A consumer toy brand wants a palm-sized toy quadcopter of the ducted 65 mm class, made for it under contract and sold with the brand's own 2.4 GHz handset. Its buyers are children from eight up and adults learning to fly indoors. They will hit walls, furniture and people, so the propellers must be guarded at the sides. It must survive falls onto hard floors.

It has to steady itself in the air, but needs no camera or height hold. Owners recharge after every flight with the brand's USB lead for one 3.7 V lithium cell; we may name the lead's plug. They must be able to change the cell, propellers and motors at home without soldering, and the cover must come off by hand and go on only the right way round. It is used in dry rooms at 5 to 35 °C.

The maker is a contract toy factory with a toolroom, presses for plastics and sheet metal, blow moulding, printing, sewing, electronics assembly and packing. It buys from the usual motor, cell, spring, fastener, casting and connector suppliers.

| Item | Target or limit |
|---|---|
| Yearly volume | 300,000 |
| Size, ready to fly | within 95 × 95 × 40 mm |
| Flying mass | 28 g at most |
| Flight per charge | 5 minutes at a mean draw of 6 W |
| Thrust on a full charge | at least 1.4 times the weight |
| Control range | 20 m |
| Fall | 1 m onto a hard floor, any attitude, still flies |
| Standards | EN 71-1, EN 62115 |
| Cost ex works, without handset | US$7 |

The designer's answer:

**What has to be lifted, and by how much air**

At the 28 g limit each of four rotors carries 7 g, or 0.069 N, in a hover. The class and the 95 mm square settle how large the rotors can be. With about 10 mm left between neighbouring guards, the square would take guards 42 mm across. That puts the motors about 74 mm apart on the diagonal, too far for a 65 mm class. I set the motors on a 48 mm square, 67.9 mm on the diagonal, with guards 37.8 mm across and propellers of 31.6 mm. The whole is 48 + 37.8 = 85.8 mm wide and long.

A 31.6 mm disc has 7.8 cm² of area. At 0.069 N the air goes through it at √(0.069 / (2 × 1.2 × 0.00078)) = 6 m/s, so the ideal power is 0.41 W a rotor, 1.7 W for four. The 6 W budget leaves room for small blades and small motors, which are both inefficient.

**Drive**

Brushless motors would last longer, but each needs a three-phase controller, and the US$7 aim rules that out. A geared brushed motor suits a larger, slower propeller than the guards allow, and adds eight gears. I take four coreless brushed motors, 6 × 15 mm with a 0.8 mm shaft, driving the propellers directly.

The motor gives 0.76 mN m per ampere and is rated at 0.55 mN m, with 1.2 at stall. I estimate 0.45 A in a hover, which is 0.34 mN m. Full throttle at about 0.7 A takes 0.53 mN m, just inside the rating. That margin is thinner than my estimate is sure, so current and heat have to be measured, and the blades' pitch cut if they are too high. The motor's two bronze bushes are the only radial bearings. At stall the can must not turn in its mount: 1.2 mN m at a 3 mm radius is 0.4 N of friction, little for a fresh press fit. PP creeps around a warm can, though, so the grip has to be tried hot and aged.

Each diagonal pair turns the same way and the other pair the opposite way, so the torques cancel and a difference between the pairs gives yaw. A gyro on the board closes the loop on the aircraft's motion, so the shafts need no encoders.

Brushes at this speed wear out in hours of flying. Each motor therefore has a two-pin 1.25 mm plug, rated 1 A against the 0.7 A, where soldered leads would fail the home-repair need. A stalled motor draws about 1.7 A, which the firmware, no part of this design, must cut within 0.1 s.

**Where the cell goes**

The owner unplugs the cell after every flight to charge it. On top of the board it would sit under the cover, which would then come off each time. I hang it below the board, where it slides in from the tail.

Five minutes at 6 W is 0.5 Wh. A 150 mAh cell holds 0.15 × 3.7 = 0.555 Wh, so I take one of 26 × 17 × 7.5 mm. Its lasting 4.5 A covers an estimated 2.8 A at full throttle. The battery plug is a BT2.0, rated 9 A. Its socket hangs from the board's tail, 4.3 mm behind the rear screw, which takes the mating push. The socket and plug pull the balance back by 0.55 g × 22.3 mm = 12 g mm. Setting the cell 1.5 mm forward returns about 7 of that. The plate under its latch, with screws and posts, adds about 6, and the 11 left over put the balance 0.4 mm back, little against arms of 24 mm.

The socket ends 8.3 mm above the cradle's floor, and the lips that hold the cell down are 8.2 mm above it, so a cell swollen to 8 mm can still leave. Lips at 7.8 mm would fit a new cell more closely, but a swollen one would have to spring them, and forcing a swollen pouch risks a fire. A new cell has 0.7 mm of play under the lips; whether it stays put in a fall has to be tested, and whether an old one stays within 8 mm checked with its maker. The plug, while it is in, blocks the cell's way out, so the owner has to unplug first. To charge the cell, the brand's USB lead needs a BT2.0 socket.

**One frame, and no slides in its tool**

Guards, struts, motor sockets, board posts and cell cradle could be separate mouldings, but every joint would cost mass and labour. At 300,000 a year one injection moulding pays for its tool. PP suits it: it bends where a stiffer plastic cracks, and it is light. The frame comes to about 5.0 g; in ABS the same shape would weigh 5.0 × 1.05 / 0.9 = 5.8 g.

To keep the tool to two halves, everything has to draw along the rotor axes. The lips that hold the cell down would be undercuts, so there are windows below them through which the steel reaches their undersides. The cover's pegs lie on the parting line.

The guard is 0.85 mm thick and 6 mm high, and opens upward from a 33.8 mm bore to a 36 mm mouth. The blade tips run inside its height, at least 1.1 mm from the wall. Three struts 1.5 mm high carry each motor socket.

The cell latch is a tongue in the cradle floor, 5 mm wide and 1.3 mm thick, with a 1.5 mm tooth. Pressed at its tip, 20 mm from the root, it clears the cell with about 0.9 N at a modulus of 1,300 MPa. A fingertip does that easily, a child's too. So a plate of 1.2 mm FR4 lies against the tongue's underside and keeps it from dropping. Two more of the board's screws hold the plate from below. Their posts stand outside the cradle's walls, where the screws pass 1.6 mm beside the pouch and no point can reach it. The posts run up to the cradle's top edge, so they draw downward without a slide.

**Cover and propellers**

The cover is ABS, for a glossy surface in a polished tool. Our presses fill ABS from 0.9 mm, so the wall is 0.95 mm. It rests on the guards' rims and snaps over two pegs. Screws would defeat removal by hand. A fin inside the nose meets the board's longer tail if the cover is turned round, and stops it 1.9 mm high, before it can snap.

The propellers are PA6, because our presses don't fill 0.6 mm blades in ABS or PP. The two hands need separate cavities. They press on the shafts and need no fastener.

**Board and wiring**

One 0.8 mm FR4 board carries the controller, gyro, radio and four motor switches. It sits on the 25.5 mm hole square common to this class, with four 1.4 × 4 mm screws. They enter the posts by 3.2 mm in blind pilots 3.8 mm deep, so no point can reach the cell. The antenna is a 30 mm wire, about a quarter wave at 2.4 GHz.

Each motor's leads leave the foot of its socket through a slit, climb to the inner strut, are pinched in a small hook and run under the guard to the board. None crosses a propeller.

**Assembly and service**

The board, with its sockets and antenna soldered, is screwed to the frame from above. Each motor's plug drops through its socket and goes into the board from below, and the motor follows it down. Then come the cover, the propellers, the cell, the latch plate with its two screws, and the battery plug. To change the cell, the owner draws its plug, unscrews the plate and presses the latch. To change a motor, the owner pulls off the propeller, unplugs the leads from below and pushes the can up and out with a blunt rod, since a fingertip doesn't reach through the 5.5 mm hole under it.

**Check against the brief**

- Volume: to be tested. Moulding suits 300,000 a year, but cavities and cycle times aren't worked out.
- Size: met, 86 × 86 × 34 mm within 95 × 95 × 40 mm.
- Mass: met. I budgeted 22 g, but the pieces add up to about 26 g against 28 g, partly because of the cover's wall and the latch plate. Some weights are estimates, so the first samples must go on the scales.
- Flight time: to be tested. 0.555 Wh at 6 W is 5.5 minutes to an empty cell, and I count on 5.1. At 5 °C the cell gives less; if it falls short there, it has to be larger.
- Thrust: to be tested. I estimate 10 g a rotor on a full cell, 40 / 26 = 1.5 times the weight. It falls to about 1.25 near the end of the charge, so the climb will be weak there.
- Range: to be tested, once the brand has given us its handset's radio protocol.
- Steadying itself: not shown until there is firmware to fly with.
- Fall: to be tested. At 26 g, 1 m is 0.26 J; the guards and the pegs are what I would watch, most of all at 5 °C, where PP is more brittle. The latch plate's screw heads end 0.5 mm above the ground, so a flat fall can also strike them and their posts.
- Standards: to be tested. The guards cover the blade tips from the side, but the rotors are open from above and below, and I expect questions on that. It stays open whether they need a grille, which the laboratory must settle before the tool is cut. Without the plate under its latch the cell would come out without a tool. With it, only a screwdriver should free the cell, which charges in place by its plug. I estimate that the plate holds the latch against about 30 N with the cell ridden up flat to the lips, where 0.8 mm of the tooth still stands behind it. If only the cell's tail is tipped up, it rises 1.1 mm and leaves 0.4 mm, so about 15 N could free it without a tool. Both are to be tested before release, and the tooth made taller if a child can manage it; the laboratory is to be asked whether the plate's screws must be captive.
- Home repair: met for the cell, with a small screwdriver; how many changes the plate's screws last in PP is to be tested. Propellers and motors need no soldering, but their grip is to be tested: a propeller must leave its shaft before the can leaves its socket, and a new motor meets ribs that the first has already crushed. Either hand of propeller fits any motor, so an owner can mix them up. Propellers and frame need matching marks, which aren't in the model yet.
- Cover: met for the right way round; the hand force, about 14 N by estimate, is to be tested.
- Cost: not costed. Brushed direct drive, the single frame and its tool without slides serve it.

Two further points stay open. The BT2.0's pin pitch and housing sizes need checking against its maker's drawing before boards are ordered. The tightest propeller bore, 0.70 mm, stretches by a seventh over the shaft, past the yield of dry PA6, so its boss needs an ageing test, and the bore a higher lower limit if the boss splits or slackens.

design.py (build123d, millimetres) builds the pieces and their assembly, and ends with product, the parts list, where each made piece names the folder of its shop programs. Its other words: bodies: what moves as one, the first standing still; joins: how the copies of a body hold; joints: a tree, each at 0 in the pose drawn; flexible: thin and springy; cables: drawn only; order: each copy with the way it comes from, and how far; show: about six seconds of the product at work; limbs: a latch, tab or flap that bends as part of its piece; yearly: how many are made in a year; spec: the ratings, loads, sizes and flows of such a product; drives: what moves each axis; balances: it walks, flies, swims or balances; tolerances: datums, sizes and fits that matter, by piece.

FILE: design.py
"""Mini quadcopter toy drone of the ducted 65 mm class. The nose points to -x, its right side to +y."""

import functools
import math

from build123d import *


# Rotors: name, side in x, side in y, sense from above (1 is anticlockwise), angle of the first blade
ROTOR = 24
ROTORS = [("front left", -1, -1, -1, 13), ("front right", -1, 1, 1, -14), ("rear right", 1, 1, -1, 41), ("rear left", 1, -1, 1, -31)]

# Guard rings and struts
RING_Z, BELL_Z, LIP_Z, RIM_Z = 15, 18, 20.6, 21  # lower edge, start of the bell mouth, widest line, top
BORE_R, MOUTH_R, RING_R, RING_WALL = 16.9, 18, 18.9, 0.85
DRAFT = 1
STRUT_ANGLE, STRUT_HIGH, INNER_STRUT, OUTER_STRUT = 233, 1.5, 2.2, 1.7  # the rear right ring's inner strut; the others lie 120 degrees on
HOOK_AT, HOOK_LONG, HOOK_SIDE, HOOK_GAP, HOOK_CHEEK, HOOK_BACK, HOOK_DEEP = 8, 3, 1.15, 1.1, 0.9, 1, 1.6  # the hook that pinches a motor's two leads

# Motor sockets: a slit sleeve for a 6 mm coreless can
SOCKET_D, FOOT_D, SOCKET_BORE, LEDGE_Z = 8.2, 7.9, 6.1, 2.2
FOOT_BORE, FUNNEL = 5.5, 30  # the ledge is a funnel that passes the motor's plug at any angle, and touches only the can's rim
GRIP_D, GRIP_RIBS, GRIP_RIB_R, GRIP_LONG, SOCKET_DRAFT = 5.9, 3, 0.3, 8, 0.6  # crush ribs grip the can all along: their circle at the top, closing downward
SLIT_TOP, SLIT_FOOT, SLIT_Z = 30, 58, 9  # degrees wide at its top and its foot, and its height

# Webs, and board posts on the 25.5 mm whoop square
DECK_Z, WEB, WEB_LONG, RIB, GUSSET_R = 17.6, 1.5, 17, 1.1, 19.2
POST_AT, POST_D, BOARD_Z = 18, 3.4, 18.5
PILOT_D, PILOT_DEEP, PILOT_FLOOR = 1.1, 3.8, 0.8  # blind, so that no screw's point can reach the cell
POST_FOOT_Z = BOARD_Z - PILOT_DEEP - PILOT_FLOOR
RAIL, RAIL_LONG, FRONT_RAIL, REAR_RAIL = 1.6, 8, (-11.5, 9.8), (10.8, 12.2)  # from the cradle's corners to the rings

# Cell 751726 and its cradle
CELL_X, CELL_LONG, CELL_WIDE, CELL_HIGH, CELL_PLAY, TAPE_LONG, TERRACE = -1.5, 26, 17, 7.5, 0.3, 3.5, 1.5
FLOOR_Z, FLOOR, CRADLE_WALL, CRADLE_END, BAY_DRAFT = 4.2, 1.3, 1, 8, 3
BAY_Y, ROOF_Z = CELL_WIDE / 2 + CELL_PLAY, FLOOR_Z + 8.2  # the lips clear a cell swollen to 8 mm
FLARE_X, FLARE, SILL = 6, 24, 0.8  # the mouth: where its sides turn out and by what angle, and how far its floor dips
WINDOW_LONG, WINDOW_Y, LIP_THICK, LIP_RAMP, LIP_RISE = 9.2, 4.9, 0.9, 2.2, 1.5  # a lip over each window keeps the cell down
STOP_X, STOP_WIDE = CELL_X - CELL_LONG / 2 - CELL_PLAY, 6
LATCH_X, LATCH_ROOT, LATCH_WIDE, LATCH_SLOT = CELL_X + CELL_LONG / 2 + CELL_PLAY, -4.6, 5, 1
LATCH_HIGH, LATCH_FACE, LATCH_LAND, LATCH_LONG = 1.5, 85, 0.5, 3.8  # a fingertip on the ramp presses the tooth out of the cell's way

# The plate that locks the latch, and its two screws outside the cradle's walls
PLATE_T, PLATE_X, PLATE_Y, PLATE_POST_R = 1.2, 7.1, 10.8, 1.4
PLATE_Z = FLOOR_Z - FLOOR - PLATE_T
PLATE_PLAN = [(-3, 4.5, 1), (5.45, 10.6, 0.5), (5.45, 12.6, 1), (8.8, 12.6, 1), (15, 3.5, 1)]  # clear of the motor plugs' way down

# The two pegs that the canopy's ears snap over
PEG_D, PEG_Y, PEG_SHOULDER = 1.4, 23.1, 21

# Canopy
CANOPY_WALL = 0.95
CANOPY_DRAFT, CANOPY_EDGE, PANEL_DRAFT, PANEL_Z = 3, 1, 2, 31
NOSE_X, TAIL_X, LOBE_Y, FRONT_ARC, REAR_ARC = -30.6, 36.8, 22, 17.8, 18.4
EAR_Z, EAR_ROOT, EAR_TIP, EAR_HOLE, EAR_BLEND = 15.6, 5.6, 4.4, 1.5, 1.2
EAR_THROAT, EAR_THROAT_Z, EAR_MOUTH, EAR_SLIT, EAR_SLIT_Z = 0.8, 16.9, 1.9, 1.2, 22.7  # each ear is a fork: the peg wedges its prongs apart and clicks into the hole
KEY_X, KEY_Z, KEY_LONG, KEY_THICK, KEY_DRAFT = -24.5, 17.4, 2.2, 1, 0.6  # on a canopy turned end for end this fin meets the board's tail
CHIN_Z, CHIN_X, CHIN_ROOT, CHIN_TIP = 18.6, -28, 8.6, 7
TAIL_STEP = [(28.4, RIM_Z), (29.4, 23), (39, 26)]  # the lower edge rises under the tail
TAIL_BEVEL_AT, TAIL_BEVEL = (35.1, 0, 30.4), 50
CHEEKS, CHEEK_DROP = [(-29, 5.8, 0.5), (-23.7, 6.7, 0.4)], 1  # a ledge on each side of the nose
DECK_HALF, DECK_DROOP = 25, 3.4
ROOF = [  # x, height of the spine, height of the deck beside it, half width of the hump
    (-33, 24.4, 22.6, 6), (-27, 26.8, 23.6, 6), (-21, 28.5, 24.6, 6), (-15, 30, 25.4, 6.2), (-9, 31.3, 26.1, 6.6),
    (-3, 32.2, 26.6, 6.9), (3, 32.7, 26.7, 7), (9, 32.7, 26.3, 6.9), (15, 32, 25.5, 6.6), (21, 30.7, 24.8, 6.1),
    (27, 29.7, 24.8, 5.6), (33, 30, 25.8, 5.2), (39, 31, 27, 5)]
PANELS = {  # raised panels: right half of the outline as (x, y, corner radius), rise, edge radius
    "shoulder": ([(-20, 3, 0.5), (-10, 8.2, 20), (9.5, 8.2, 8), (16, 3, 0.5)], 0.2, 0),
    "hood": ([(-17, 3, 0.5), (-9, 6.2, 20), (6.2, 6.7, 0.5), (4.8, 4, 3), (7.4, 0, 4)], 0.5, 0),
    "arrow": ([(3, 5.8, 0.5), (6, 5.8, 1), (12, 1.6, 4), (15, 0, 0.6)], 0.3, 0),
    "collar": ([(-11, 4, 0.5), (2.4, 3.3, 3.2)], 0.85, 0.3),
    "cockpit": ([(-22.9, 0, 4), (-20.8, 5.1, 4.4), (-1.7, 2.9, 2.7)], 1.7, 1.3),
    "cowl": ([(15.6, 0, 1.2), (11.8, 3.2, 1.2), (14.6, 4.7, 2), (23.4, 4, 2), (26, 0, 3)], 0.7, 0.5),
    "tail deck": ([(22, 3.2, 0.4), (34.6, 1.9, 0.4)], 0.25, 0),
    "fin": ([(28.8, 1.3, 0.7), (35, 1, 0.7)], 0.9, 0.4)}
HOOD_NOTCH_R = 1  # the hollow under the hood turns its two rear notches more tightly than the outside
GROOVES = [((-11.2, 0, 33.1), (-6.2, 0, 34), 1), ((16, 0, 35.6), (24.5, 0, 33.8), 3.4)]  # on the cockpit and the cowl: from, to, radius
FIN_CORE = ((29.8, 0, 28.4), (33.8, 0, 28.8), 0.8)  # a groove under the fin
DIMPLES = [((10.8, 0, 33.7), 1.2), ((-11, 0, 32.5), 0.6)]  # on the arrow and in the cockpit's groove: centre, radius
KNOB_AT, KNOB_R = (13.7, 0, 31.6), 1.4  # at the arrow's point
POD_AT, POD_TILT, POD_EDGE, POD_BLEND = (0, 14.5, 27.3), 9, 2.2, 1
POD_ROWS = [(-4.5, 14, 14.6), (0, 9, 12)]  # height, width, length
BLISTER_WIDE, BLISTER_LONG, BLISTER_HIGH = 5.4, 9.1, 0.7
BLISTER_DRAFT, BLISTER_ROOT = 15, 0.1  # its flank runs on down into the pod's round

# Propellers, from the underside of the hub
PROP_Z, PROP_R, BLADES = 18, 15.8, 4
HUB_R, HUB_HIGH, HUB_DOME = 3.55, 7, 3
HUB_WALL, HUB_HOLLOW, BOSS_R, BOSS_Z = 0.7, 4.9, 1.3, 0.3  # the boss stands back from the motor's nose
PROP_BORE, PROP_BORE_BAND, PROP_LEAD_IN = 0.75, (-0.05, 0.03), 0.3  # a press fit all round on the 0.8 mm motor shaft
EYE_D, EYE_DEEP = 0.9, 1.8  # the small hole in the dome
TRAILING_Y, BLADE_THICK = -1.9, 0.6
BLADE_FORM = [  # share of the chord, share of the thickness: a tapered trailing edge and a round nose
    (0, 0.4), (0.05, 0.72), (0.14, 1), (0.3, 1), (0.52, 1), (0.73, 1), (0.88, 1), (0.96, 0.85), (1, 0.4)]
BLADE_ROWS = [  # radius, y of the leading edge, heights of the trailing and the leading edge, camber
    (2, 2, 0.5, 3.3, 0.1), (4, 3, 0.4, 3.7, 0.25), (6, 3.6, 0.4, 3.7, 0.35), (8, 3.75, 0.45, 3.5, 0.38),
    (10, 3.45, 0.55, 3.1, 0.36), (12, 2.95, 0.65, 2.7, 0.32), (14, 2.2, 0.8, 2.35, 0.26), (16, 1.4, 0.95, 2.05, 0.2)]

# Coreless motor 6 x 15, from its front face
MOTOR_D, MOTOR_LONG, CAN_WALL, SHAFT_D, SHAFT_OUT, NOSE_D, NOSE_HIGH = 6, 15, 0.25, 0.8, 5, 2.2, 0.5
SLEEVE_D, SLEEVE_LONG, BUSH_D, BUSH_LONG, MAGNET_D, MAGNET_LONG = 2, 10.6, 1.6, 1.5, 4.3, 9.2
COIL_BORE, COIL_D, COIL_TOP, COIL_FOOT, COMMUTATOR_D, CAP_HIGH, CAP_FLOOR = 4.6, 5.2, -1, -11.8, 1.5, 2.6, 1
MOTOR_Z = LEDGE_Z + MOTOR_LONG
PROP_SEAT = MOTOR_Z + SHAFT_OUT - PROP_Z  # the shaft's end stops on the bore's floor
MOTOR_WIRE, CELL_WIRE = 0.6, 1

# Flight board
BOARD_T, BOARD_ARC, BOARD_TIP, BOARD_END, BOARD_HOLE = 0.8, 19.9, 20.3, 3.85, 1.6
BOARD_TAIL = (25.6, 3.5, 1.5)  # x, y and radius of its corner; it carries the battery socket
SCREW_D, SCREW_LONG, SCREW_HEAD, SCREW_HIGH = 1.4, 4, 2.7, 1.16
POSTS = [(POST_AT, 0), (0, POST_AT), (-POST_AT, 0), (0, -POST_AT)]
HEADER_X, HEADER_Y, HEADER_PITCH, HEADER_HOLE = 3.2, 13.2, 1.25, 0.5  # PicoBlade 1.25 mm, two pins
HEADER, HEADER_OFFSET, MOTOR_PLUG, MOTOR_PLUG_HEAD = (3.2, 4.25, 4.2), 0.45, (2.2, 3.3, 2.5), 1.45  # the housing's middle lies beside the pins
ANTENNA_AT, ANTENNA_D, ANTENNA_HOLE, ANTENNA_LONG, ANTENNA_RISE, ANTENNA_BEND = (-15, 1.2), 0.5, 0.7, 30, 3, 4

# Battery socket and plug, BT2.0. The socket hangs from the board beside the rear post, clear of the cell's way; the plug stands free below the rings
PLUG_X, PLUG_PITCH, PLUG_PIN, PLUG_HOLE, PLUG_HEAD = 22.3, 2.6, 1, 1.2, 6
CELL_SOCKET, CELL_PLUG, PLUG_GRIP = (3.6, 6.2, 6), (2.6, 5.2, 4), 0.04
PLUG_Z = BOARD_Z - CELL_SOCKET[2]

UP = (Align.CENTER, Align.CENTER, Align.MIN)
DOWN = (Align.CENTER, Align.CENTER, Align.MAX)


def lean(height, angle=DRAFT):
    return height * math.tan(math.radians(angle))


def tapered(x, y, long, wide, z_from, z_to, angle=DRAFT):
    """A block that has its size at z_from and narrows toward z_to; it widens if the angle is negative."""
    less = 2 * lean(abs(z_to - z_from), angle)
    return Solid.make_loft([Wire.make_rect(long - k, wide - k, Plane((x, y, z))) for k, z in ((0, z_from), (less, z_to))], ruled=True)


def four_ways(rear_right):
    """What belongs to the rear right rotor, and its mirror images at the other three."""
    right = [rear_right, rear_right.mirror(Plane.YZ)]
    return right + [shape.mirror(Plane.XZ) for shape in right]


def outline(half, inset, z):
    """A symmetric outline at height z from the corners (x, y, radius) of its right half, nose first, moved in by inset."""
    corners, arcs = half + [(x, -y, r) for x, y, r in half[::-1] if y], []
    for before, (x, y, radius), after in zip(corners[-1:] + corners, corners, corners[1:] + corners):
        into, out = Vector(x - before[0], y - before[1]).normalized(), Vector(after[0] - x, after[1] - y).normalized()
        move = (into + out) * (inset / (1 + into.dot(out)))
        corner = Vector(x + move.Y, y - move.X, z)
        leg = lean(max(radius + math.copysign(1, into.cross(out).Z) * inset, 0.2), into.get_angle(out) / 2)
        arcs.append(Edge.make_tangent_arc(corner - into * leg, into, corner + out * leg))
    return Wire([edge for arc, following in zip(arcs, arcs[1:] + arcs) for edge in (arc, Edge.make_line(arc @ 1, following @ 0))])


def drafted(half, level, low, high, angle, inset=0.0):
    """A prism of that outline, true to size at the level, that narrows upward."""
    return Solid.make_loft([outline(half, inset + lean(z - level, angle), z) for z in (low, high)], ruled=True)


def hollow(side, radius, first, last):
    """The corner of an outline that follows the front (-1) or rear (1) right ring from one angle to another."""
    middle, far = math.radians(first + last) / 2, radius / math.cos(math.radians(last - first) / 2)
    return side * (ROTOR - far * math.sin(middle)), ROTOR - far * math.cos(middle), radius


# Frame

DUCT_AT = Location((ROTOR, ROTOR, 0), STRUT_ANGLE)  # x runs along the inner strut


def socket_slit():
    """The slit that lets a motor socket spring and the leads out; its back leans into the bore."""
    def section(z, back, angle):
        return Wire.make_polygon([(x, side * lean(x, angle / 2), z) for x, side in ((back, -1), (SOCKET_D, -1), (SOCKET_D, 1), (back, 1))])

    return Solid.make_loft([section(-1, 1.7, SLIT_FOOT), section(SLIT_Z, SOCKET_BORE / 2 - 0.3, SLIT_TOP)], ruled=True)


def socket_bore():
    top, foot_r = RING_Z + STRUT_HIGH, SOCKET_BORE / 2
    top_r = foot_r + lean(top - LEDGE_Z, SOCKET_DRAFT)
    with BuildPart() as bore:
        with BuildSketch(Plane.XZ):
            funnel = [(r, LEDGE_Z + lean(r - MOTOR_D / 2, FUNNEL)) for r in (FOOT_BORE / 2 - 0.2, foot_r)]
            Polygon((0, funnel[0][1]), *funnel, (top_r, top - 0.3), (top_r + 0.2, top), (0, top), align=None)
        revolve()
        with Locations((0, 0, LEDGE_Z + GRIP_LONG)):
            with PolarLocations(GRIP_D / 2 + GRIP_RIB_R, GRIP_RIBS, 180 / GRIP_RIBS):
                Cone(GRIP_RIB_R + lean(GRIP_LONG + 1, SOCKET_DRAFT), GRIP_RIB_R, GRIP_LONG + 1, align=DOWN, mode=Mode.SUBTRACT)
                Cone(GRIP_RIB_R, 0.05, 1.5, align=UP, mode=Mode.SUBTRACT)
    return bore.part


def duct():
    """A guard ring with its bell mouth, three struts, the lead hook and the motor socket."""
    with BuildPart() as part:
        with BuildSketch(Plane.XZ):
            with BuildLine():
                waist = lean(BELL_Z - RING_Z)
                inside = Line((BORE_R, RING_Z), (BORE_R + waist, BELL_Z))
                TangentArc(inside @ 1, (MOUTH_R, RIM_Z), tangent=inside % 1)
                outside = Line((BORE_R + RING_WALL, RING_Z), (BORE_R + RING_WALL + waist, BELL_Z))
                TangentArc(outside @ 1, (RING_R, LIP_Z), tangent=outside % 1)
                rim = Line((MOUTH_R, RIM_Z), (RING_R - 0.35, RIM_Z))
                TangentArc(rim @ 1, (RING_R, LIP_Z + 0.1), tangent=rim % 1)
                Line((RING_R, LIP_Z + 0.1), (RING_R, LIP_Z))
                Line(inside @ 0, outside @ 0)
            make_face()
            top = RING_Z + STRUT_HIGH
            Polygon((FOOT_BORE / 2 + lean(LEDGE_Z, 2 * DRAFT), 0), (FOOT_D / 2 - 0.3, 0), (FOOT_D / 2, 0.4), (SOCKET_D / 2, RING_Z), (SOCKET_D / 2 - 0.05, top),
                    (FOOT_BORE / 2, top), (FOOT_BORE / 2, LEDGE_Z), align=None)
        revolve()
        for k, wide in enumerate((INNER_STRUT, OUTER_STRUT, OUTER_STRUT)):
            half = [(3, wide / 2 + 0.9, 0.3), (4.4, wide / 2, 2), (BORE_R - 0.6, wide / 2, 1.5), (BORE_R + 0.5, wide / 2 + 1.2, 0.2)]
            add(drafted(half, RING_Z, RING_Z, top, 5), rotation=(0, 0, 120 * k))
        hook_wide = HOOK_GAP + 2 * HOOK_CHEEK
        add(tapered(HOOK_AT, -HOOK_SIDE, HOOK_LONG, hook_wide, RING_Z, RING_Z + HOOK_BACK, 5))
        for side in (-1, 1):
            add(tapered(HOOK_AT, -HOOK_SIDE + side * (HOOK_GAP + HOOK_CHEEK) / 2, HOOK_LONG, HOOK_CHEEK, RING_Z, RING_Z - HOOK_DEEP))
        add([socket_bore(), socket_slit()], mode=Mode.SUBTRACT)
    return DUCT_AT * part.part


def ring_room():
    """All that lies within the middle of the rear right ring's wall, from its lower edge up."""
    with BuildPart() as room:
        with BuildSketch(Plane.XZ):
            middle = BORE_R + RING_WALL / 2
            Polygon((0, RING_Z), (middle, RING_Z), (middle + 0.15, BELL_Z + 0.8), (MOUTH_R + 0.2, LIP_Z), (MOUTH_R + 0.2, RIM_Z + 1), (0, RIM_Z + 1), align=None)
        revolve()
    return DUCT_AT * room.part


def gusset_cone():
    """Within this the webs and rails run up under the rear right ring's lip."""
    return DUCT_AT * Solid.make_cone(GUSSET_R + 0.3, GUSSET_R, LIP_Z - DECK_Z, Plane.XY.offset(DECK_Z))


def across(profile, wide):
    """A prism across the aircraft, from its corners (x, z)."""
    with BuildPart() as prism:
        with BuildSketch(Plane.XZ):
            Polygon(*profile, align=None)
        extrude(amount=wide / 2, both=True)
    return prism.part


def cradle_plan(wall, end):
    """The right half of the bay at its floor, or of a line that far outside it."""
    bend_x = FLARE_X - lean(wall, FLARE / 2)
    return [(-end, BAY_Y + wall, 0.3), (bend_x, BAY_Y + wall, 1 + wall), (end, BAY_Y + wall + lean(end - bend_x, FLARE), 0.3)]


def cell_bay():
    """The room between the cradle's sides with its flared mouth and sill, and the ways to the front stop and over the latch."""
    end, latch_end = CRADLE_END + 0.3, LATCH_X + LATCH_LONG + 0.2
    over_floor = across([(-POST_AT, FLOOR_Z), (FLARE_X - 0.5, FLOOR_Z), (CRADLE_END, FLOOR_Z - SILL), (POST_AT, FLOOR_Z - SILL), (POST_AT, RIM_Z), (-POST_AT, RIM_Z)], 2 * ROTOR)
    return [drafted(cradle_plan(0, end), FLOOR_Z, FLOOR_Z - FLOOR, RIM_Z + 1, -BAY_DRAFT) & over_floor,
            tapered(STOP_X / 2, 0, -STOP_X, STOP_WIDE + 1, FLOOR_Z, RIM_Z, -BAY_DRAFT),
            tapered((CRADLE_END + latch_end) / 2, 0, latch_end - CRADLE_END, LATCH_WIDE + LATCH_SLOT, FLOOR_Z - SILL, RIM_Z, -BAY_DRAFT)]


def cradle_windows(thick=0.0):
    """The windows in the cradle's sides, up to their lips, which turn up toward the mouth; or up to that far above."""
    low, lip_z, end = FLOOR_Z - FLOOR - 1, ROOF_Z + thick, WINDOW_LONG / 2 - lean(ROOF_Z - FLOOR_Z, BAY_DRAFT)
    outer_y = BAY_Y + (CRADLE_WALL if thick else 3 * CRADLE_WALL) + lean(ROOF_Z - low, BAY_DRAFT)
    with BuildPart() as windows:
        for side in (-1, 1):
            add(tapered(0, side * (WINDOW_Y + outer_y) / 2, WINDOW_LONG, outer_y - WINDOW_Y, low, DECK_Z, BAY_DRAFT))
        add(across([(-WINDOW_LONG, low), (WINDOW_LONG, low), (end, lip_z + LIP_RISE), (end - LIP_RAMP, lip_z), (-WINDOW_LONG, lip_z)], 2 * ROTOR), mode=Mode.INTERSECT)
    return windows.part


def cell_latch():
    """A long tongue in the cradle's floor, with a square-faced tooth behind the cell and a ramp that runs down below the floor."""
    tip_x, top = LATCH_X + LATCH_LONG, FLOOR_Z + LATCH_HIGH
    return across([(-CRADLE_END, FLOOR_Z - FLOOR), (tip_x, FLOOR_Z - FLOOR), (tip_x, FLOOR_Z - SILL), (LATCH_X + LATCH_LAND, top),
                   (LATCH_X + lean(LATCH_HIGH, 90 - LATCH_FACE), top), (LATCH_X, FLOOR_Z), (-CRADLE_END, FLOOR_Z)], LATCH_WIDE)


def plate_screws(z):
    """The places of the latch plate's two screws at height z, heads down."""
    return [Location((PLATE_X, side * PLATE_Y, z), (180, 0, 0)) for side in (-1, 1)]


@functools.cache
def make_frame():
    with BuildPart() as frame:
        # webs from ring to ring and rails from the cradle to the rings, with gussets at their ends
        with PolarLocations(0, 4):
            add(tapered(POST_AT, 0, WEB, WEB_LONG, LIP_Z, RING_Z))
        for side in (-1, 1):
            for (x, y), turn in ((FRONT_RAIL, 0), (REAR_RAIL, FLARE)):
                with Locations(Location((x, side * y, 0), side * turn)):
                    add(tapered(0, 0, RAIL_LONG, RAIL, LIP_Z, RING_Z))
        above_deck = Solid.make_box(4 * ROTOR, 4 * ROTOR, 5, Plane((-2 * ROTOR, -2 * ROTOR, DECK_Z))).cut(*four_ways(gusset_cone()))
        add([above_deck, *four_ways(ring_room())], mode=Mode.SUBTRACT)
        # ribs from the cradle through the side posts to the pegs' shoulders
        for side in (-1, 1):
            add(tapered(0, side * (BAY_Y + PEG_SHOULDER) / 2, RIB, PEG_SHOULDER - BAY_Y, DECK_Z, RING_Z))
        # cradle, and a strap forward that rises to the front post as the cell's stop
        add(drafted(cradle_plan(CRADLE_WALL, CRADLE_END), FLOOR_Z, FLOOR_Z - FLOOR, DECK_Z, -BAY_DRAFT))
        front_x = STOP_X - CRADLE_WALL - lean(DECK_Z - FLOOR_Z, BAY_DRAFT)
        add(tapered((front_x + LATCH_ROOT) / 2, 0, LATCH_ROOT - front_x, STOP_WIDE, DECK_Z, FLOOR_Z - FLOOR, BAY_DRAFT))
        add(tapered((STOP_X - POST_AT) / 2, 0, POST_AT + STOP_X, WEB, DECK_Z, POST_FOOT_Z))
        # posts for the latch plate's screws, as high as the cradle, so that they draw downward
        with Locations([(PLATE_X, side * PLATE_Y, FLOOR_Z - FLOOR) for side in (-1, 1)]):
            post_high = DECK_Z - (FLOOR_Z - FLOOR)
            Cone(PLATE_POST_R, PLATE_POST_R + lean(post_high, SOCKET_DRAFT), post_high, align=UP)
        add(cell_bay(), mode=Mode.SUBTRACT)
        # lips, windows and latch
        add(cradle_windows(LIP_THICK))
        add(cradle_windows(), mode=Mode.SUBTRACT)
        add(tapered(LATCH_ROOT + CRADLE_END, 0, 2 * CRADLE_END, LATCH_WIDE + 2 * LATCH_SLOT, FLOOR_Z + 0.5, FLOOR_Z - FLOOR - 0.5, -DRAFT), mode=Mode.SUBTRACT)
        add(cell_latch())
        # board posts
        with BuildSketch(Plane.XY.offset(DECK_Z)) as posts:
            with Locations(POSTS):
                Circle(POST_D / 2)
        extrude(posts.sketch, amount=BOARD_Z - DECK_Z, taper=2 * DRAFT)
        extrude(posts.sketch, amount=POST_FOOT_Z - DECK_Z, taper=2 * DRAFT)
        # canopy pegs
        with BuildPart(mode=Mode.PRIVATE) as peg:
            with BuildSketch(Plane.XY.offset(DECK_Z)):
                Polygon((0, POST_AT), (PEG_D / 2, POST_AT), (PEG_D / 2, PEG_Y - 0.7), (0.3, PEG_Y), (0, PEG_Y), align=None)
            revolve(axis=Axis((0, 0, DECK_Z), (0, 1, 0)))
        with PolarLocations(0, 2):
            add(peg.part)
        with Locations([(x, y, BOARD_Z) for x, y in POSTS], plate_screws(FLOOR_Z - FLOOR)):
            CounterSinkHole(PILOT_D / 2, SCREW_D / 2 + 0.05, PILOT_DEEP, 60)
        add(four_ways(duct()))
    return frame.part


# Canopy

CANOPY_PLAN = [(NOSE_X, 0, 16), (-29.4, 5.3, 2), hollow(-1, FRONT_ARC, 8, 62), (-4.9, LOBE_Y, 7), (4.9, LOBE_Y, 7), hollow(1, REAR_ARC, 9, 68), (TAIL_X, 3.2, 1.8)]


def roof_section(x, spine, deck, hump, wall):
    """The roof across the canopy at x: a hump that blends into a drooping deck, closed far below."""
    def height(y):
        return deck - DECK_DROOP * (y / DECK_HALF) ** 2 + (spine - deck) * math.exp(-abs(y / hump) ** 3)

    foot, points = 1.75 * hump, []
    half = [foot * k / 7 for k in range(8)] + [foot + (DECK_HALF - foot) * k for k in (0.15, 0.38, 0.67, 1)]
    for y in [-y for y in half[:0:-1]] + half:
        slope = math.atan2(height(y + 0.01) - height(y - 0.01), 0.02)
        points.append(Vector(x, y + wall * math.sin(slope), height(y) - wall * math.cos(slope)))
    corners = [points[-1], Vector(x, DECK_HALF, 5), Vector(x, -DECK_HALF, 5), points[0]]
    return Wire([Edge.make_spline(points, parameters=list(range(len(points)))), *map(Edge.make_line, corners, corners[1:])])


def roof(wall=0.0):
    """All that lies under the roof, or under a skin that far inside it (negative: outside)."""
    return Solid.make_loft([roof_section(*row, wall) for row in ROOF])


def top_edges(builder):
    return max(builder.faces(), key=lambda face: face.center().Z).edges()


def panel(half, rise, edge, wall=0.0):
    """A raised panel that follows the roof, or the room under it."""
    with BuildPart() as part:
        add(drafted(half, PANEL_Z, RIM_Z + 1, PANEL_Z + 5, PANEL_DRAFT, wall))
        add(roof(wall - rise), mode=Mode.INTERSECT)
        if edge > wall:
            fillet(top_edges(part), edge - wall)
    return part.part


def groove(start, end, radius):
    """What a ball leaves that rolls from start to end along the spine."""
    way = Vector(end) - Vector(start)
    with BuildPart() as part:
        with BuildSketch(Plane.XZ):
            with Locations((way.length / 2, 0)):
                SlotCenterToCenter(way.length, 2 * radius)
            split(bisect_by=Plane.XZ, keep=Keep.BOTTOM)
        revolve(axis=Axis.X)
    return Plane(start, x_dir=way, z_dir=(-way.Z, 0, way.X)) * part.part


def pods(wall=0.0):
    """The two side pods with their oval blisters, or the room inside them."""
    with BuildPart() as pod:
        for z, wide, long in POD_ROWS:
            with BuildSketch(Plane.XY.offset(z - wall)):
                SlotOverall(long - 1.6 * wall, wide - 1.6 * wall, rotation=90)
        loft()
        fillet(top_edges(pod), POD_EDGE - wall)
        if not wall:
            spread = 2 * lean(BLISTER_ROOT, BLISTER_DRAFT)
            with BuildSketch(Plane.XY.offset(-BLISTER_ROOT)):
                SlotOverall(BLISTER_LONG + spread, BLISTER_WIDE + spread, rotation=90)
            extrude(amount=BLISTER_ROOT + BLISTER_HIGH, taper=BLISTER_DRAFT)
            fillet(top_edges(pod), BLISTER_HIGH - 0.1)
    return [Rot(0, 0, turn) * Location(POD_AT, (-POD_TILT, 0, 0)) * pod.part for turn in (0, 180)]


def tail_bevel(wall=0.0):
    return Plane(Location(TAIL_BEVEL_AT, (0, TAIL_BEVEL, 0))).offset(-wall)


@functools.cache
def canopy_skin():
    """The canopy's outside as one solid, its sides running on below the rim."""
    with BuildPart() as skin:
        add(drafted(CANOPY_PLAN, RIM_Z, EAR_Z - 1, PANEL_Z + 4, CANOPY_DRAFT))
        add(roof(), mode=Mode.INTERSECT)
        fillet(top_edges(skin), CANOPY_EDGE)
        add(pods())
        fillet(skin.edges(Select.NEW), POD_BLEND)
        for sizes in PANELS.values():
            add(panel(*sizes))
        add(drafted(CHEEKS, RIM_Z, RIM_Z - 1, PANEL_Z, CANOPY_DRAFT) & roof(CHEEK_DROP))
        split(bisect_by=tail_bevel(), keep=Keep.BOTTOM)
        add([groove(*sizes) for sizes in GROOVES], mode=Mode.SUBTRACT)
        for centre, radius in DIMPLES:
            with Locations(centre):
                Sphere(radius, rotation=(0, -90, 0), mode=Mode.SUBTRACT)
        with Locations(KNOB_AT):
            Sphere(KNOB_R, rotation=(0, 90, 0))
    return skin.part


def canopy_key():
    return tapered(KEY_X, 0, KEY_LONG, KEY_THICK, KEY_Z, PANEL_Z, -KEY_DRAFT)


@functools.cache
def canopy_room():
    """The inside follows the roof and its larger panels; the key hangs into it."""
    half, *rise_and_edge = PANELS["hood"]
    hood = [(x, y, min(radius, HOOD_NOTCH_R) if x > 0 and y else radius) for x, y, radius in half]
    with BuildPart() as room:
        add(drafted(CANOPY_PLAN, RIM_Z, EAR_Z - 2, PANEL_Z + 4, CANOPY_DRAFT, CANOPY_WALL))
        add(roof(CANOPY_WALL), mode=Mode.INTERSECT)
        split(bisect_by=tail_bevel(CANOPY_WALL), keep=Keep.BOTTOM)
        add([panel(hood, *rise_and_edge, CANOPY_WALL), panel(*PANELS["cockpit"], CANOPY_WALL + 0.3), *pods(CANOPY_WALL), groove(*FIN_CORE)])
        add(canopy_key(), mode=Mode.SUBTRACT)
    return room.part


def under_canopy(reach=45):
    """All below the canopy's lower edge: it lies on the rims, drops between them as a chin, a key and two ears, and rises under the tail."""
    with BuildPart() as under:
        with BuildSketch(Plane.XZ):
            Polygon((-reach, 0), (reach + 5, 0), (reach + 5, TAIL_STEP[-1][1]), *TAIL_STEP[::-1], (-reach, RIM_Z), align=None)
        extrude(amount=reach, both=True)
        ear, chin = (POST_AT, EAR_Z, EAR_ROOT, EAR_TIP), (-CHIN_X, CHIN_Z, CHIN_ROOT, CHIN_TIP)
        for turn, sizes in [(0, ear), (180, ear), (90, chin)]:
            start, z, root, tip = sizes
            with BuildSketch(Plane.XZ.offset(-start)) as tab:
                half = [(tip / 2, z), (root / 2, RIM_Z), (root, RIM_Z), (root, RIM_Z + 1)]
                Polygon(*half, *[(-x, y) for x, y in half[::-1]], align=None)
                fillet(tab.vertices().sort_by_distance((0, z, 0))[:4 if sizes is ear else 2], EAR_BLEND)
            add(extrude(tab.sketch, amount=start - reach, mode=Mode.PRIVATE), rotation=(0, 0, turn), mode=Mode.SUBTRACT)
        add(canopy_key(), mode=Mode.SUBTRACT)
    return under.part


def peg_holes():
    """The keyhole in each ear: a mouth, a throat narrower than the peg, the hole, and a slit that lets the prongs spring."""
    slit_top = EAR_SLIT_Z - EAR_SLIT / 2
    with BuildPart() as keyhole:
        with BuildSketch(Plane.XZ.offset(2 - LOBE_Y)):
            half = [(EAR_MOUTH / 2, EAR_Z - 0.1), (EAR_THROAT / 2, EAR_THROAT_Z), (EAR_THROAT / 2, DECK_Z), (EAR_SLIT / 2, DECK_Z), (EAR_SLIT / 2, slit_top)]
            Polygon(*half, *[(-x, z) for x, z in half[::-1]], align=None)
            for z, d in ((DECK_Z, EAR_HOLE), (slit_top, EAR_SLIT)):
                with Locations((0, z)):
                    Circle(d / 2)
        extrude(amount=-6)
    return [keyhole.part.rotate(Axis.Z, turn) for turn in (180, 0)]


@functools.cache
def make_canopy():
    with BuildPart() as canopy:
        add(canopy_skin())
        add(canopy_room(), mode=Mode.SUBTRACT)
        add(under_canopy(), mode=Mode.SUBTRACT)
        add(peg_holes(), mode=Mode.SUBTRACT)
    return canopy.part


# Propellers

def blade_line(row, form):
    """A curve across a blade from the trailing edge to the leading one. form: shares of the chord, and of the half thickness above the mean line."""
    x, lead_y, trail_z, lead_z, camber = row
    steep = math.hypot(1, (lead_z - trail_z) / (lead_y - TRAILING_Y))
    points = [(x, TRAILING_Y + u * (lead_y - TRAILING_Y), trail_z + u * (lead_z - trail_z) + steep * (4 * u * (1 - u) * camber + share * BLADE_THICK / 2))
              for u, share in form]
    return Edge.make_spline(points, parameters=list(range(len(points))))


def blade_section(row):
    back, face = blade_line(row, BLADE_FORM), blade_line(row, [(u, -share) for u, share in BLADE_FORM])
    return Wire([back, Edge.make_line(back @ 1, face @ 1), face, Edge.make_line(face @ 0, back @ 0)])


def hub_hollow():
    """The ring-shaped room between the hub's skirt and the boss for the shaft."""
    with BuildPart() as room:
        with BuildSketch(Plane.XZ) as section:
            deep, outer = HUB_HOLLOW, HUB_R - HUB_WALL
            Polygon((0, 0), (outer, 0), (outer - 0.15, deep), (BOSS_R + 0.1, deep), (BOSS_R, BOSS_Z), (0, BOSS_Z), align=None)
            fillet(section.vertices().group_by(Axis.Y)[-1], 0.4)
        revolve()
    return room.part


def prop_seat():
    """The blind bore with its lead-in."""
    with BuildPart() as seat:
        Cylinder(PROP_BORE / 2, PROP_SEAT, align=UP)
        with Locations((0, 0, BOSS_Z)):
            Cone(PROP_BORE / 2 + lean(PROP_LEAD_IN, 30), PROP_BORE / 2, PROP_LEAD_IN, align=UP)
    return seat.part


@functools.cache
def make_propeller_ccw():
    with BuildPart() as propeller:
        with PolarLocations(0, BLADES):
            add(Solid.make_loft([blade_section(row) for row in BLADE_ROWS]))
        Cylinder(PROP_R, HUB_HIGH, align=UP, rotation=(0, 0, 45), mode=Mode.INTERSECT)
        with BuildSketch(Plane.XZ):
            with BuildLine():
                Polyline((0, HUB_HIGH), (0, 0), (HUB_R, 0), (HUB_R, HUB_HIGH - HUB_DOME))
                EllipticalCenterArc((0, HUB_HIGH - HUB_DOME), HUB_R, HUB_DOME, 0, arc_size=90)
            make_face()
        revolve()
        add([hub_hollow(), prop_seat()], mode=Mode.SUBTRACT)
        with Locations((0, 0, HUB_HIGH)):
            Cylinder(EYE_D / 2, EYE_DEEP, align=DOWN, mode=Mode.SUBTRACT)
    return propeller.part


def make_propeller_cw():
    with BuildPart() as propeller:
        add(make_propeller_ccw())
        mirror(about=Plane.XZ, mode=Mode.REPLACE)
    return propeller.part


# Flight board

BOARD_PLAN = [(-BOARD_TIP, BOARD_END, 3), hollow(-1, BOARD_ARC, 24, 66), (-BOARD_END, BOARD_TIP, 3),
              (BOARD_END, BOARD_TIP, 3), hollow(1, BOARD_ARC, 10, 66), BOARD_TAIL]


def header_pins(sx, sy):
    return [(sx * HEADER_X, sy * HEADER_Y + k * HEADER_PITCH / 2) for k in (-1, 1)]


def make_flight_board():
    with BuildPart() as board:
        with BuildSketch():
            add(Face(outline(BOARD_PLAN, 0, 0)))
        extrude(amount=BOARD_T, dir=(0, 0, 1))
        holes = [(POSTS, BOARD_HOLE), ([pin for _, sx, sy, *_ in ROTORS for pin in header_pins(sx, sy)], HEADER_HOLE),
                 ([(PLUG_X, side * PLUG_PITCH / 2) for side in (-1, 1)], PLUG_HOLE), ([ANTENNA_AT], ANTENNA_HOLE)]
        for places, d in holes:
            with Locations(places):
                Hole(d / 2)
    return board.part


def make_latch_plate():
    """The plate under the cell's latch."""
    with BuildPart() as plate:
        with BuildSketch():
            add(Face(outline(PLATE_PLAN, 0, 0)))
        extrude(amount=PLATE_T, dir=(0, 0, 1))
        with Locations([(PLATE_X, side * PLATE_Y) for side in (-1, 1)]):
            Hole(BOARD_HOLE / 2)
    return plate.part


# Bought parts

def tube(outer_d, inner_d, low, high):
    with BuildPart() as part:
        with BuildSketch(Plane.XY.offset(low)):
            Circle(outer_d / 2)
            Circle(inner_d / 2, mode=Mode.SUBTRACT)
        extrude(amount=high - low)
    return part.part


def make_motor_can():
    """The drawn can with the sleeve that carries magnet and bushes."""
    with BuildPart() as can:
        Cylinder(MOTOR_D / 2, MOTOR_LONG, align=DOWN)
        fillet(can.edges().group_by(Axis.Z)[-1], 0.4)
        with Locations((0, 0, -2 * CAN_WALL)):
            Cylinder(MOTOR_D / 2 - CAN_WALL, MOTOR_LONG, align=DOWN, mode=Mode.SUBTRACT)
        Cylinder(SLEEVE_D / 2, SLEEVE_LONG, align=DOWN)
        Cylinder(NOSE_D / 2, NOSE_HIGH, align=UP)
        Hole(BUSH_D / 2)
    return can.part


def make_motor_magnet():
    return tube(MAGNET_D, SLEEVE_D, -SLEEVE_LONG, MAGNET_LONG - SLEEVE_LONG)


def make_motor_bush():
    return tube(BUSH_D, SHAFT_D + 0.04, 0, BUSH_LONG)


def make_motor_end_cap():
    """The plastic cap with the two brushes; its floor takes the shaft's end thrust."""
    with BuildPart() as cap:
        with Locations((0, 0, -MOTOR_LONG)):
            Cylinder(MOTOR_D / 2 - CAN_WALL, CAP_HIGH, align=UP)
        with Locations((0, 0, CAP_FLOOR - MOTOR_LONG)):
            Cylinder(COIL_BORE / 2, CAP_HIGH, align=UP, mode=Mode.SUBTRACT)
        with Locations((0, 0, CAP_HIGH - MOTOR_LONG - 0.6)):
            with PolarLocations(COMMUTATOR_D / 2 + 0.1, 2):
                Box(0.2, 3, 0.6, align=(Align.CENTER, Align.MIN, Align.CENTER))
        Cylinder(MOTOR_D / 2 - CAN_WALL, MOTOR_LONG, align=DOWN, mode=Mode.INTERSECT)
    return cap.part


def make_motor_shaft():
    with BuildPart() as shaft:
        with Locations((0, 0, SHAFT_OUT)):
            Cylinder(SHAFT_D / 2, SHAFT_OUT + MOTOR_LONG - CAP_FLOOR, align=DOWN)
        chamfer(shaft.edges().filter_by(GeomType.CIRCLE), 0.1)
    return shaft.part


def make_motor_winding():
    """The self-supporting winding on its commutator."""
    with BuildPart() as winding:
        add([tube(COIL_D, COIL_BORE, COIL_FOOT, COIL_TOP), tube(COIL_D, SHAFT_D, COIL_FOOT, COIL_FOOT + 0.9), tube(COMMUTATOR_D, SHAFT_D, COIL_FOOT - 1.8, COIL_FOOT)])
    return winding.part


def socket_housing(size, plug, pitch, pin_d, tail, offset=0.0):
    """A shrouded two-pin socket that hangs from z = 0, mouth down, with a keyway on its +x side."""
    with BuildPart() as socket:
        Box(*size, align=DOWN)
        with Locations((0, 0, -size[2])):
            Box(plug[0] - PLUG_GRIP, plug[1] - PLUG_GRIP, plug[2], align=UP, mode=Mode.SUBTRACT)
            with Locations((size[0] / 2, 0)):
                Box(size[0], 1, plug[2], align=UP, mode=Mode.SUBTRACT)
        with Locations([(-offset, side * pitch / 2, tail) for side in (-1, 1)]):
            Cylinder(pin_d / 2, tail + size[2] - 1, align=DOWN)
    return socket.part


def plug_housing(size, plug, pitch, pin_d, head, offset=0.0):
    """Its plug, from the socket's mouth: a keyed body, a head to grip, and two contacts."""
    with BuildPart() as part:
        Box(*plug, align=UP)
        with Locations((plug[0] / 2, 0)):
            Box(size[0] - plug[0], 0.9, plug[2], align=UP)
        chamfer(part.edges().group_by(Axis.Z)[-1], 0.2)
        Box(size[0], size[1], head, align=DOWN)
        with Locations([(-offset, side * pitch / 2, 0.5) for side in (-1, 1)]):
            Cylinder(pin_d / 2, plug[2], align=UP, mode=Mode.SUBTRACT)
    return part.part


def make_motor_socket():
    return socket_housing(HEADER, MOTOR_PLUG, HEADER_PITCH, 0.35, BOARD_T + 1, HEADER_OFFSET)


def make_motor_plug():
    return plug_housing(HEADER, MOTOR_PLUG, HEADER_PITCH, 0.35, MOTOR_PLUG_HEAD, HEADER_OFFSET)


def make_battery_socket():
    return socket_housing(CELL_SOCKET, CELL_PLUG, PLUG_PITCH, PLUG_PIN, BOARD_T + 1)


def make_battery_plug():
    return plug_housing(CELL_SOCKET, CELL_PLUG, PLUG_PITCH, PLUG_PIN, PLUG_HEAD)


def make_cell():
    """The pouch, with the flat terrace of its seal at the tabs' end."""
    with BuildPart() as cell:
        Box(CELL_LONG, CELL_WIDE, CELL_HIGH, align=UP)
        fillet(cell.edges().filter_by(Axis.X), 1.2)
        fillet(cell.faces().sort_by(Axis.X)[0].edges(), 0.8)
        with Locations((CELL_LONG / 2, 0, TERRACE)):
            Box(2 * TAPE_LONG, CELL_WIDE + 1, CELL_HIGH, align=UP, mode=Mode.SUBTRACT)
    return cell.part


def make_cell_head():
    """The tabs and the protection board under their tape."""
    with BuildPart() as head:
        with Locations(((CELL_LONG - TAPE_LONG) / 2, 0, TERRACE)):
            Box(TAPE_LONG, CELL_WIDE - 1, CELL_HIGH - TERRACE - 0.5, align=UP)
        fillet(head.faces().sort_by(Axis.X)[-1].edges(), 0.6)
    return head.part


def make_antenna():
    with BuildPart() as wire:
        with BuildLine(Plane.XZ):
            top = BOARD_T + ANTENNA_RISE + ANTENNA_BEND
            FilletPolyline((0, -0.3), (0, top), (ANTENNA_LONG - top + 2, top), radius=ANTENNA_BEND)
        with BuildSketch(Plane.XY.offset(-0.3)):
            Circle(ANTENNA_D / 2)
        sweep()
    return wire.part


def make_board_screw():
    with BuildPart() as screw:
        with BuildSketch(Plane.XZ):
            Polygon((0, -SCREW_LONG), (0.15, -SCREW_LONG), (SCREW_D / 2, 1.1 - SCREW_LONG), (SCREW_D / 2, 0), (SCREW_HEAD / 2, 0),
                    (SCREW_HEAD / 2, 0.65), (0.95, SCREW_HIGH), (0, SCREW_HIGH), align=None)
        revolve()
        with Locations((0, 0, SCREW_HIGH)):
            with PolarLocations(0, 2, angular_range=180):
                Box(1.4, 0.35, 0.7, align=DOWN, mode=Mode.SUBTRACT)
    return screw.part


def at_rotor(z, sense=0):
    """The places on the rotor axes at height z: all four, or those that turn one way."""
    return [Location((sx * ROTOR, sy * ROTOR, z), angle * abs(sense)) for _, sx, sy, turns, angle in ROTORS if sense in (0, turns)]


def at_header(z):
    """The places of the motor sockets, each with pin 1, the cell's plus, outermost."""
    return [Location((sx * HEADER_X - sy * HEADER_OFFSET, sy * HEADER_Y, z), 90 + 90 * sy) for _, sx, sy, *_ in ROTORS]

if __name__ == "__main__":
    can, magnet, bush, end_cap = make_motor_can(), make_motor_magnet(), make_motor_bush(), make_motor_end_cap()
    shaft, winding, header, motor_plug = make_motor_shaft(), make_motor_winding(), make_motor_socket(), make_motor_plug()
    propeller_cw, propeller_ccw, screw = make_propeller_cw(), make_propeller_ccw(), make_board_screw()
    assembly = Compound(children=[
        Location() * make_frame(),  # Frame-1
        Location() * make_canopy(),  # Canopy-1
        *[place * propeller_cw for place in at_rotor(PROP_Z, -1)],  # Propeller CW
        *[place * propeller_ccw for place in at_rotor(PROP_Z, 1)],  # Propeller CCW
        *[place * can for place in at_rotor(MOTOR_Z)],  # Motor can
        *[place * magnet for place in at_rotor(MOTOR_Z)],  # Motor magnet
        *[place * bush for place in at_rotor(MOTOR_Z + NOSE_HIGH - BUSH_LONG) + at_rotor(MOTOR_Z - SLEEVE_LONG)],  # Motor bush
        *[place * end_cap for place in at_rotor(MOTOR_Z)],  # Motor end cap
        *[place * shaft for place in at_rotor(MOTOR_Z)],  # Motor shaft
        *[place * winding for place in at_rotor(MOTOR_Z)],  # Motor winding
        Location((0, 0, BOARD_Z)) * make_flight_board(),  # Flight board-1
        Location((0, 0, PLATE_Z)) * make_latch_plate(),  # Latch plate-1
        *[place * screw for place in [Location((x, y, BOARD_Z + BOARD_T)) for x, y in POSTS] + plate_screws(PLATE_Z)],  # Board screw
        *[place * header for place in at_header(BOARD_Z)],  # Motor socket
        *[place * motor_plug for place in at_header(BOARD_Z - HEADER[2])],  # Motor plug
        Location((*ANTENNA_AT, BOARD_Z)) * make_antenna(),  # Antenna-1
        Location((CELL_X, 0, FLOOR_Z)) * make_cell(),  # Cell-1
        Location((CELL_X, 0, FLOOR_Z)) * make_cell_head(),  # Cell head-1
        Location((PLUG_X, 0, BOARD_Z)) * make_battery_socket(),  # Battery socket-1
        Location((PLUG_X, 0, PLUG_Z)) * make_battery_plug(),  # Battery plug-1
    ])


# Product

def duct_point(sx, sy, along, across, z):
    """A point by a rotor's inner strut: along it from the axis, and across it toward the hook."""
    point = (DUCT_AT * Location((along, -across, z))).position
    return Vector(sx * point.X, sy * point.Y, z)


def lead(d, colour, stations):
    return {"d": d, "finish": f"{colour} plastic", "through": [["frame", list(point), list(Vector(way).normalized())] for point, way in stations]}


def motor_leads(sx, sy, sense):
    """Out of the socket's slit, up to the hook, along the inner strut, under the ring and up into the plug."""
    inward, under = duct_point(sx, sy, 1, 0, 0) - duct_point(sx, sy, 0, 0, 0), RING_Z - MOTOR_WIRE / 2 - 0.15
    plug_foot, up = BOARD_Z - HEADER[2] - MOTOR_PLUG_HEAD, Vector(0, 0, 1)
    for k, colour in zip((1, -1), ("red", "blue") if sense < 0 else ("white", "black")):
        side = k * (MOTOR_WIRE + 0.02) / 2
        pin = Vector(sx * HEADER_X, sy * (HEADER_Y + k * HEADER_PITCH / 2), plug_foot)
        yield lead(MOTOR_WIRE, colour, [
            (duct_point(sx, sy, 0.6, side, LEDGE_Z + 0.2), -up), (duct_point(sx, sy, 2.55, side, 0.45), inward), (duct_point(sx, sy, 4.5, side, LEDGE_Z + 0.2), up),
            (duct_point(sx, sy, 4.5, HOOK_SIDE + side, under - 2), up), (duct_point(sx, sy, 6.5, HOOK_SIDE + side, under), inward),
            (duct_point(sx, sy, 9.8, HOOK_SIDE + side, under), inward), (duct_point(sx, sy, 14.5, 0.4 + side, under - 0.6), inward - up * 0.3),
            (pin + Vector(sx * 2.6, sy * 0.5, -2.6), (-sx, 0, 0)), (pin, up)])


def battery_leads():
    """From the cell's head down past each side of the latch, and up into the plug; the loop lets the plug be drawn."""
    head_x, foot, bend = CELL_X + CELL_LONG / 2, PLUG_Z - PLUG_HEAD, 3.3 * CELL_WIRE
    for side, colour in ((1, "red"), (-1, "black")):
        y, beside = side * PLUG_PITCH / 2, side * (LATCH_WIDE / 2 + 2.5)
        yield lead(CELL_WIRE, colour, [((head_x, beside, foot + bend), (1, 0, 0)), ((PLUG_X - 2 * bend, beside, foot), (0, 0, -1)),
                                       ((PLUG_X - bend, (beside + y) / 2, foot - bend), (2 * bend, y - beside, 0)), ((PLUG_X, y, foot), (0, 0, 1))])


MOTOR = "coreless brushed motor 615, 6 x 15 mm, shaft 0.8 x 5, 3.7 V, 45000 rpm"
# The cell has two leads only: its thermistor is a PTC fuse in series under the tape, which no charger reads
CELL = "lithium polymer pouch cell 751726, 3.7 V, 0.15 Ah, 30 C, with protection board and PTC thermistor"
BLUE = "#1e8fdc plastic"
NUMBERS = range(1, len(ROTORS) + 1)
PROPELLERS = [f"Propeller {'CCW' if sense > 0 else 'CW'}-{k // 2 + 1}" for k, (*_, sense, _) in enumerate(ROTORS)]
JOINTS = [f"{name} rotor" for name, *_ in ROTORS]


def motor_parts(n):
    return [f"Motor {part}-{n}" for part in ("can", "magnet", "bush", "end cap", "shaft", "winding")] + [f"Motor bush-{n + 4}"]


def motor_steps(n):
    """The plug drops through the socket and is drawn across to its header; the motor follows it down to the ledge, and its leads leave by the slit."""
    way = at_rotor(0)[n - 1].position - at_header(0)[n - 1].position
    return [{"put": [f"Motor plug-{n}"], "path": [[0, 0, -BOARD_Z], list(way), [0, 0, 2 * BOARD_Z]]}, {"put": motor_parts(n), "from": [0, 0, 1], "travel": 25}]


def throttle(*turns):
    return {joint: 360 * n for joint, n in zip(JOINTS, turns)}


product = {
    "name": "Mini quadcopter toy drone",
    "yearly": 300000,
    "pieces": {
        "Frame": {"folder": "frame", "material": "PP", "finish": "black plastic"},
        "Canopy": {"folder": "canopy", "material": "ABS", "finish": BLUE},
        "Propeller CW": {"folder": "propeller_cw", "material": "PA6", "finish": BLUE},
        "Propeller CCW": {"folder": "propeller_ccw", "material": "PA6", "finish": BLUE},
        "Flight board": {"folder": "flight_board", "material": "FR4", "finish": "green"},
        "Latch plate": {"folder": "latch_plate", "material": "FR4", "finish": "black plastic"},
        "Motor can": {"bought": MOTOR, "material": "steel, nickel plated", "finish": "nickel", "grams": 0.75},
        "Motor magnet": {"bought": MOTOR, "material": "neodymium magnet", "finish": "steel", "grams": 0.75},
        "Motor bush": {"bought": MOTOR, "material": "sintered bronze", "finish": "bronze", "grams": 0.015},
        "Motor end cap": {"bought": MOTOR, "material": "PA6", "finish": "white plastic", "grams": 0.1},
        "Motor shaft": {"bought": MOTOR, "material": "stainless steel", "finish": "steel", "grams": 0.07},
        "Motor winding": {"bought": MOTOR, "material": "copper", "finish": "copper", "grams": 0.3},
        "Motor socket": {"bought": "Molex PicoBlade 53047-0210 header, 2 pins, 1.25 mm, 1 A", "material": "PA6", "finish": "white plastic", "grams": 0.06},
        "Motor plug": {"bought": "Molex PicoBlade 51021-0200 plug, 2 pins, 1.25 mm, 1 A", "material": "PA6", "finish": "white plastic", "grams": 0.04},
        "Board screw": {"bought": "TAPPING 1.4x4"},
        "Antenna": {"bought": "antenna wire 2.4 GHz, 30 mm, 0.5 mm", "material": "copper", "finish": "copper", "grams": 0.04, "flexible": True},
        "Cell": {"bought": CELL, "material": "foil pouch, lithium polymer", "finish": "silver foil", "grams": 4.1},
        "Cell head": {"bought": CELL, "material": "circuit board under polyimide tape", "finish": "yellow tape", "grams": 0.45},
        "Battery plug": {"bought": "BT2.0 battery plug, 2 pins, 9 A, on the cell's lead", "material": "PA6", "finish": "white plastic", "grams": 0.25},
        "Battery socket": {"bought": "BT2.0 battery socket for a board, upright, 2 pins, 9 A", "material": "PA6", "finish": "white plastic", "grams": 0.3},
    },
    "bodies": {"frame": ["Frame-1"], **{joint: [propeller, f"Motor shaft-{n}", f"Motor winding-{n}"] for n, joint, propeller in zip(NUMBERS, JOINTS, PROPELLERS)}},
    "joins": [
        ["Canopy-1", "Frame-1", "snap"], ["Cell-1", "Frame-1", "snap"], ["Cell head-1", "Cell-1", "glue"],
        ["Antenna-1", "Flight board-1", "solder"], ["Battery socket-1", "Flight board-1", "solder"], ["Battery plug-1", "Battery socket-1", "press"],
        *[join for n, propeller in zip(NUMBERS, PROPELLERS) for join in (
            [f"Motor can-{n}", "Frame-1", "press"], [propeller, f"Motor shaft-{n}", "press"],
            [f"Motor socket-{n}", "Flight board-1", "solder"], [f"Motor plug-{n}", f"Motor socket-{n}", "press"])],
    ],
    "joints": [{"name": joint, "type": "hinge", "on": "frame", "moves": joint, "at": [sx * ROTOR, sy * ROTOR, MOTOR_Z], "axis": [0, 0, sense]}
               for joint, (_, sx, sy, sense, _) in zip(JOINTS, ROTORS)],
    "limbs": [{"name": "cell latch", "of": "Frame-1", "at": [LATCH_ROOT, 0, FLOOR_Z - FLOOR / 2], "axis": [0, 1, 0], "range": [0, 6],
               "box": [[LATCH_ROOT, -(LATCH_WIDE + LATCH_SLOT) / 2, 0], [LATCH_X + LATCH_LONG + 0.5, (LATCH_WIDE + LATCH_SLOT) / 2, FLOOR_Z + LATCH_HIGH + 0.5]]}],
    # 0.76 mN m/A; the peak is the stall. The speed is the bare motor's; with its propeller it reaches 28000 rpm at 0.7 A on a full cell, and hovers at 22000.
    "drives": [{"joint": joint, "by": [f"Motor can-{n}", f"Motor shaft-{n}"], "rated": 0.00055, "peak": 0.0012, "speed": 270000, "brake": False}
               for n, joint in zip(NUMBERS, JOINTS)],
    "balances": True,
    # A ground core pin holds the bore so close that the widest one still grips its shaft
    "tolerances": {f"Propeller {hand}": {"features": [{"at": [0, 0, 2], "size": list(PROP_BORE_BAND)}]} for hand in ("CW", "CCW")},
    # Rails: VBAT, from the cell (4.5 A lasting, 9 A in bursts) through its 9 A plug to J1, 3.7 V: 1.3 A in a hover, 2.8 A at full throttle,
    # and under 6.8 A in a pulse with all four motors stalled, which the copper bears and which the controller, by the shunt, cuts to a mean of 3.3 A;
    # +3V0, from the regulator U4, 30 mA. The cell's protection board trips on a short.
    # Motors: each of 2.2 ohms, between VBAT and its low-side MOSFET (Q1 to Q4, 5.7 A), by its own pair of leads and plug on J2 to J5.
    # A motor takes 0.7 A at full throttle, within its plug's lasting 1 A. Its stall, 1.7 A, lasts 0.1 s at most and leaves 6 mJ in a contact.
    # Sensors: gyro and accelerometer U2 on I2C; the cell's voltage, and its current by the shunt R20, on the controller's ADC;
    # radio U3 on software SPI, with the wire antenna. No brakes or encoders.
    # Stop: the firmware, which is no part of this design, turns the gates off at zero throttle, at a lost link, and when the shunt shows
    # for 0.1 s more current than the four throttles call for (one jammed rotor adds 0.7 A to a hover); pulling the battery plug cuts everything.
    "cables": [*[cable for _, sx, sy, sense, _ in ROTORS for cable in motor_leads(sx, sy, sense)], *battery_leads()],
    "order": [
        {"put": ["Frame-1"]},
        {"group": "board", "steps": [
            {"put": ["Flight board-1"]},
            {"put": ["Battery socket-1", *[f"Motor socket-{n}" for n in NUMBERS]], "from": [0, 0, -1], "travel": 8},
            {"put": ["Antenna-1"], "from": [0, 0, 1], "travel": 8}]},
        {"put": ["@board"], "from": [0, 0, 1], "travel": 20},
        {"put": [f"Board screw-{n}" for n in NUMBERS], "from": [0, 0, 1], "travel": 15},
        *[step for n in NUMBERS for step in motor_steps(n)],
        {"put": ["Canopy-1"], "from": [0, 0, 1], "travel": 20},
        {"put": PROPELLERS, "from": [0, 0, 1], "travel": 15},
        {"put": ["Cell-1", "Cell head-1"], "from": [1, 0, 0], "travel": 60},
        {"put": ["Latch plate-1"], "from": [0, 0, -1], "travel": 20},
        {"put": ["Board screw-5", "Board screw-6"], "from": [0, 0, -1], "travel": 15},
        {"put": ["Battery plug-1"], "from": [0, 0, -1], "travel": 20},
    ],
    "show": [
        {"light": True, "seconds": 0.5},
        {"move": throttle(2, 2, 2, 2), "seconds": 1.5, "steady": True},
        {"move": throttle(4, 4, 5, 5), "seconds": 1.5, "steady": True},
        {"move": throttle(7, 6, 7, 8), "seconds": 1.5, "steady": True},
        {"move": throttle(10, 8, 10, 10), "seconds": 1.5, "steady": True},
    ],
    "spec": {"size": [86, 86, 34], "grams": 26, "volts": 3.7, "watts": 6, "run_hours": 0.085},
}
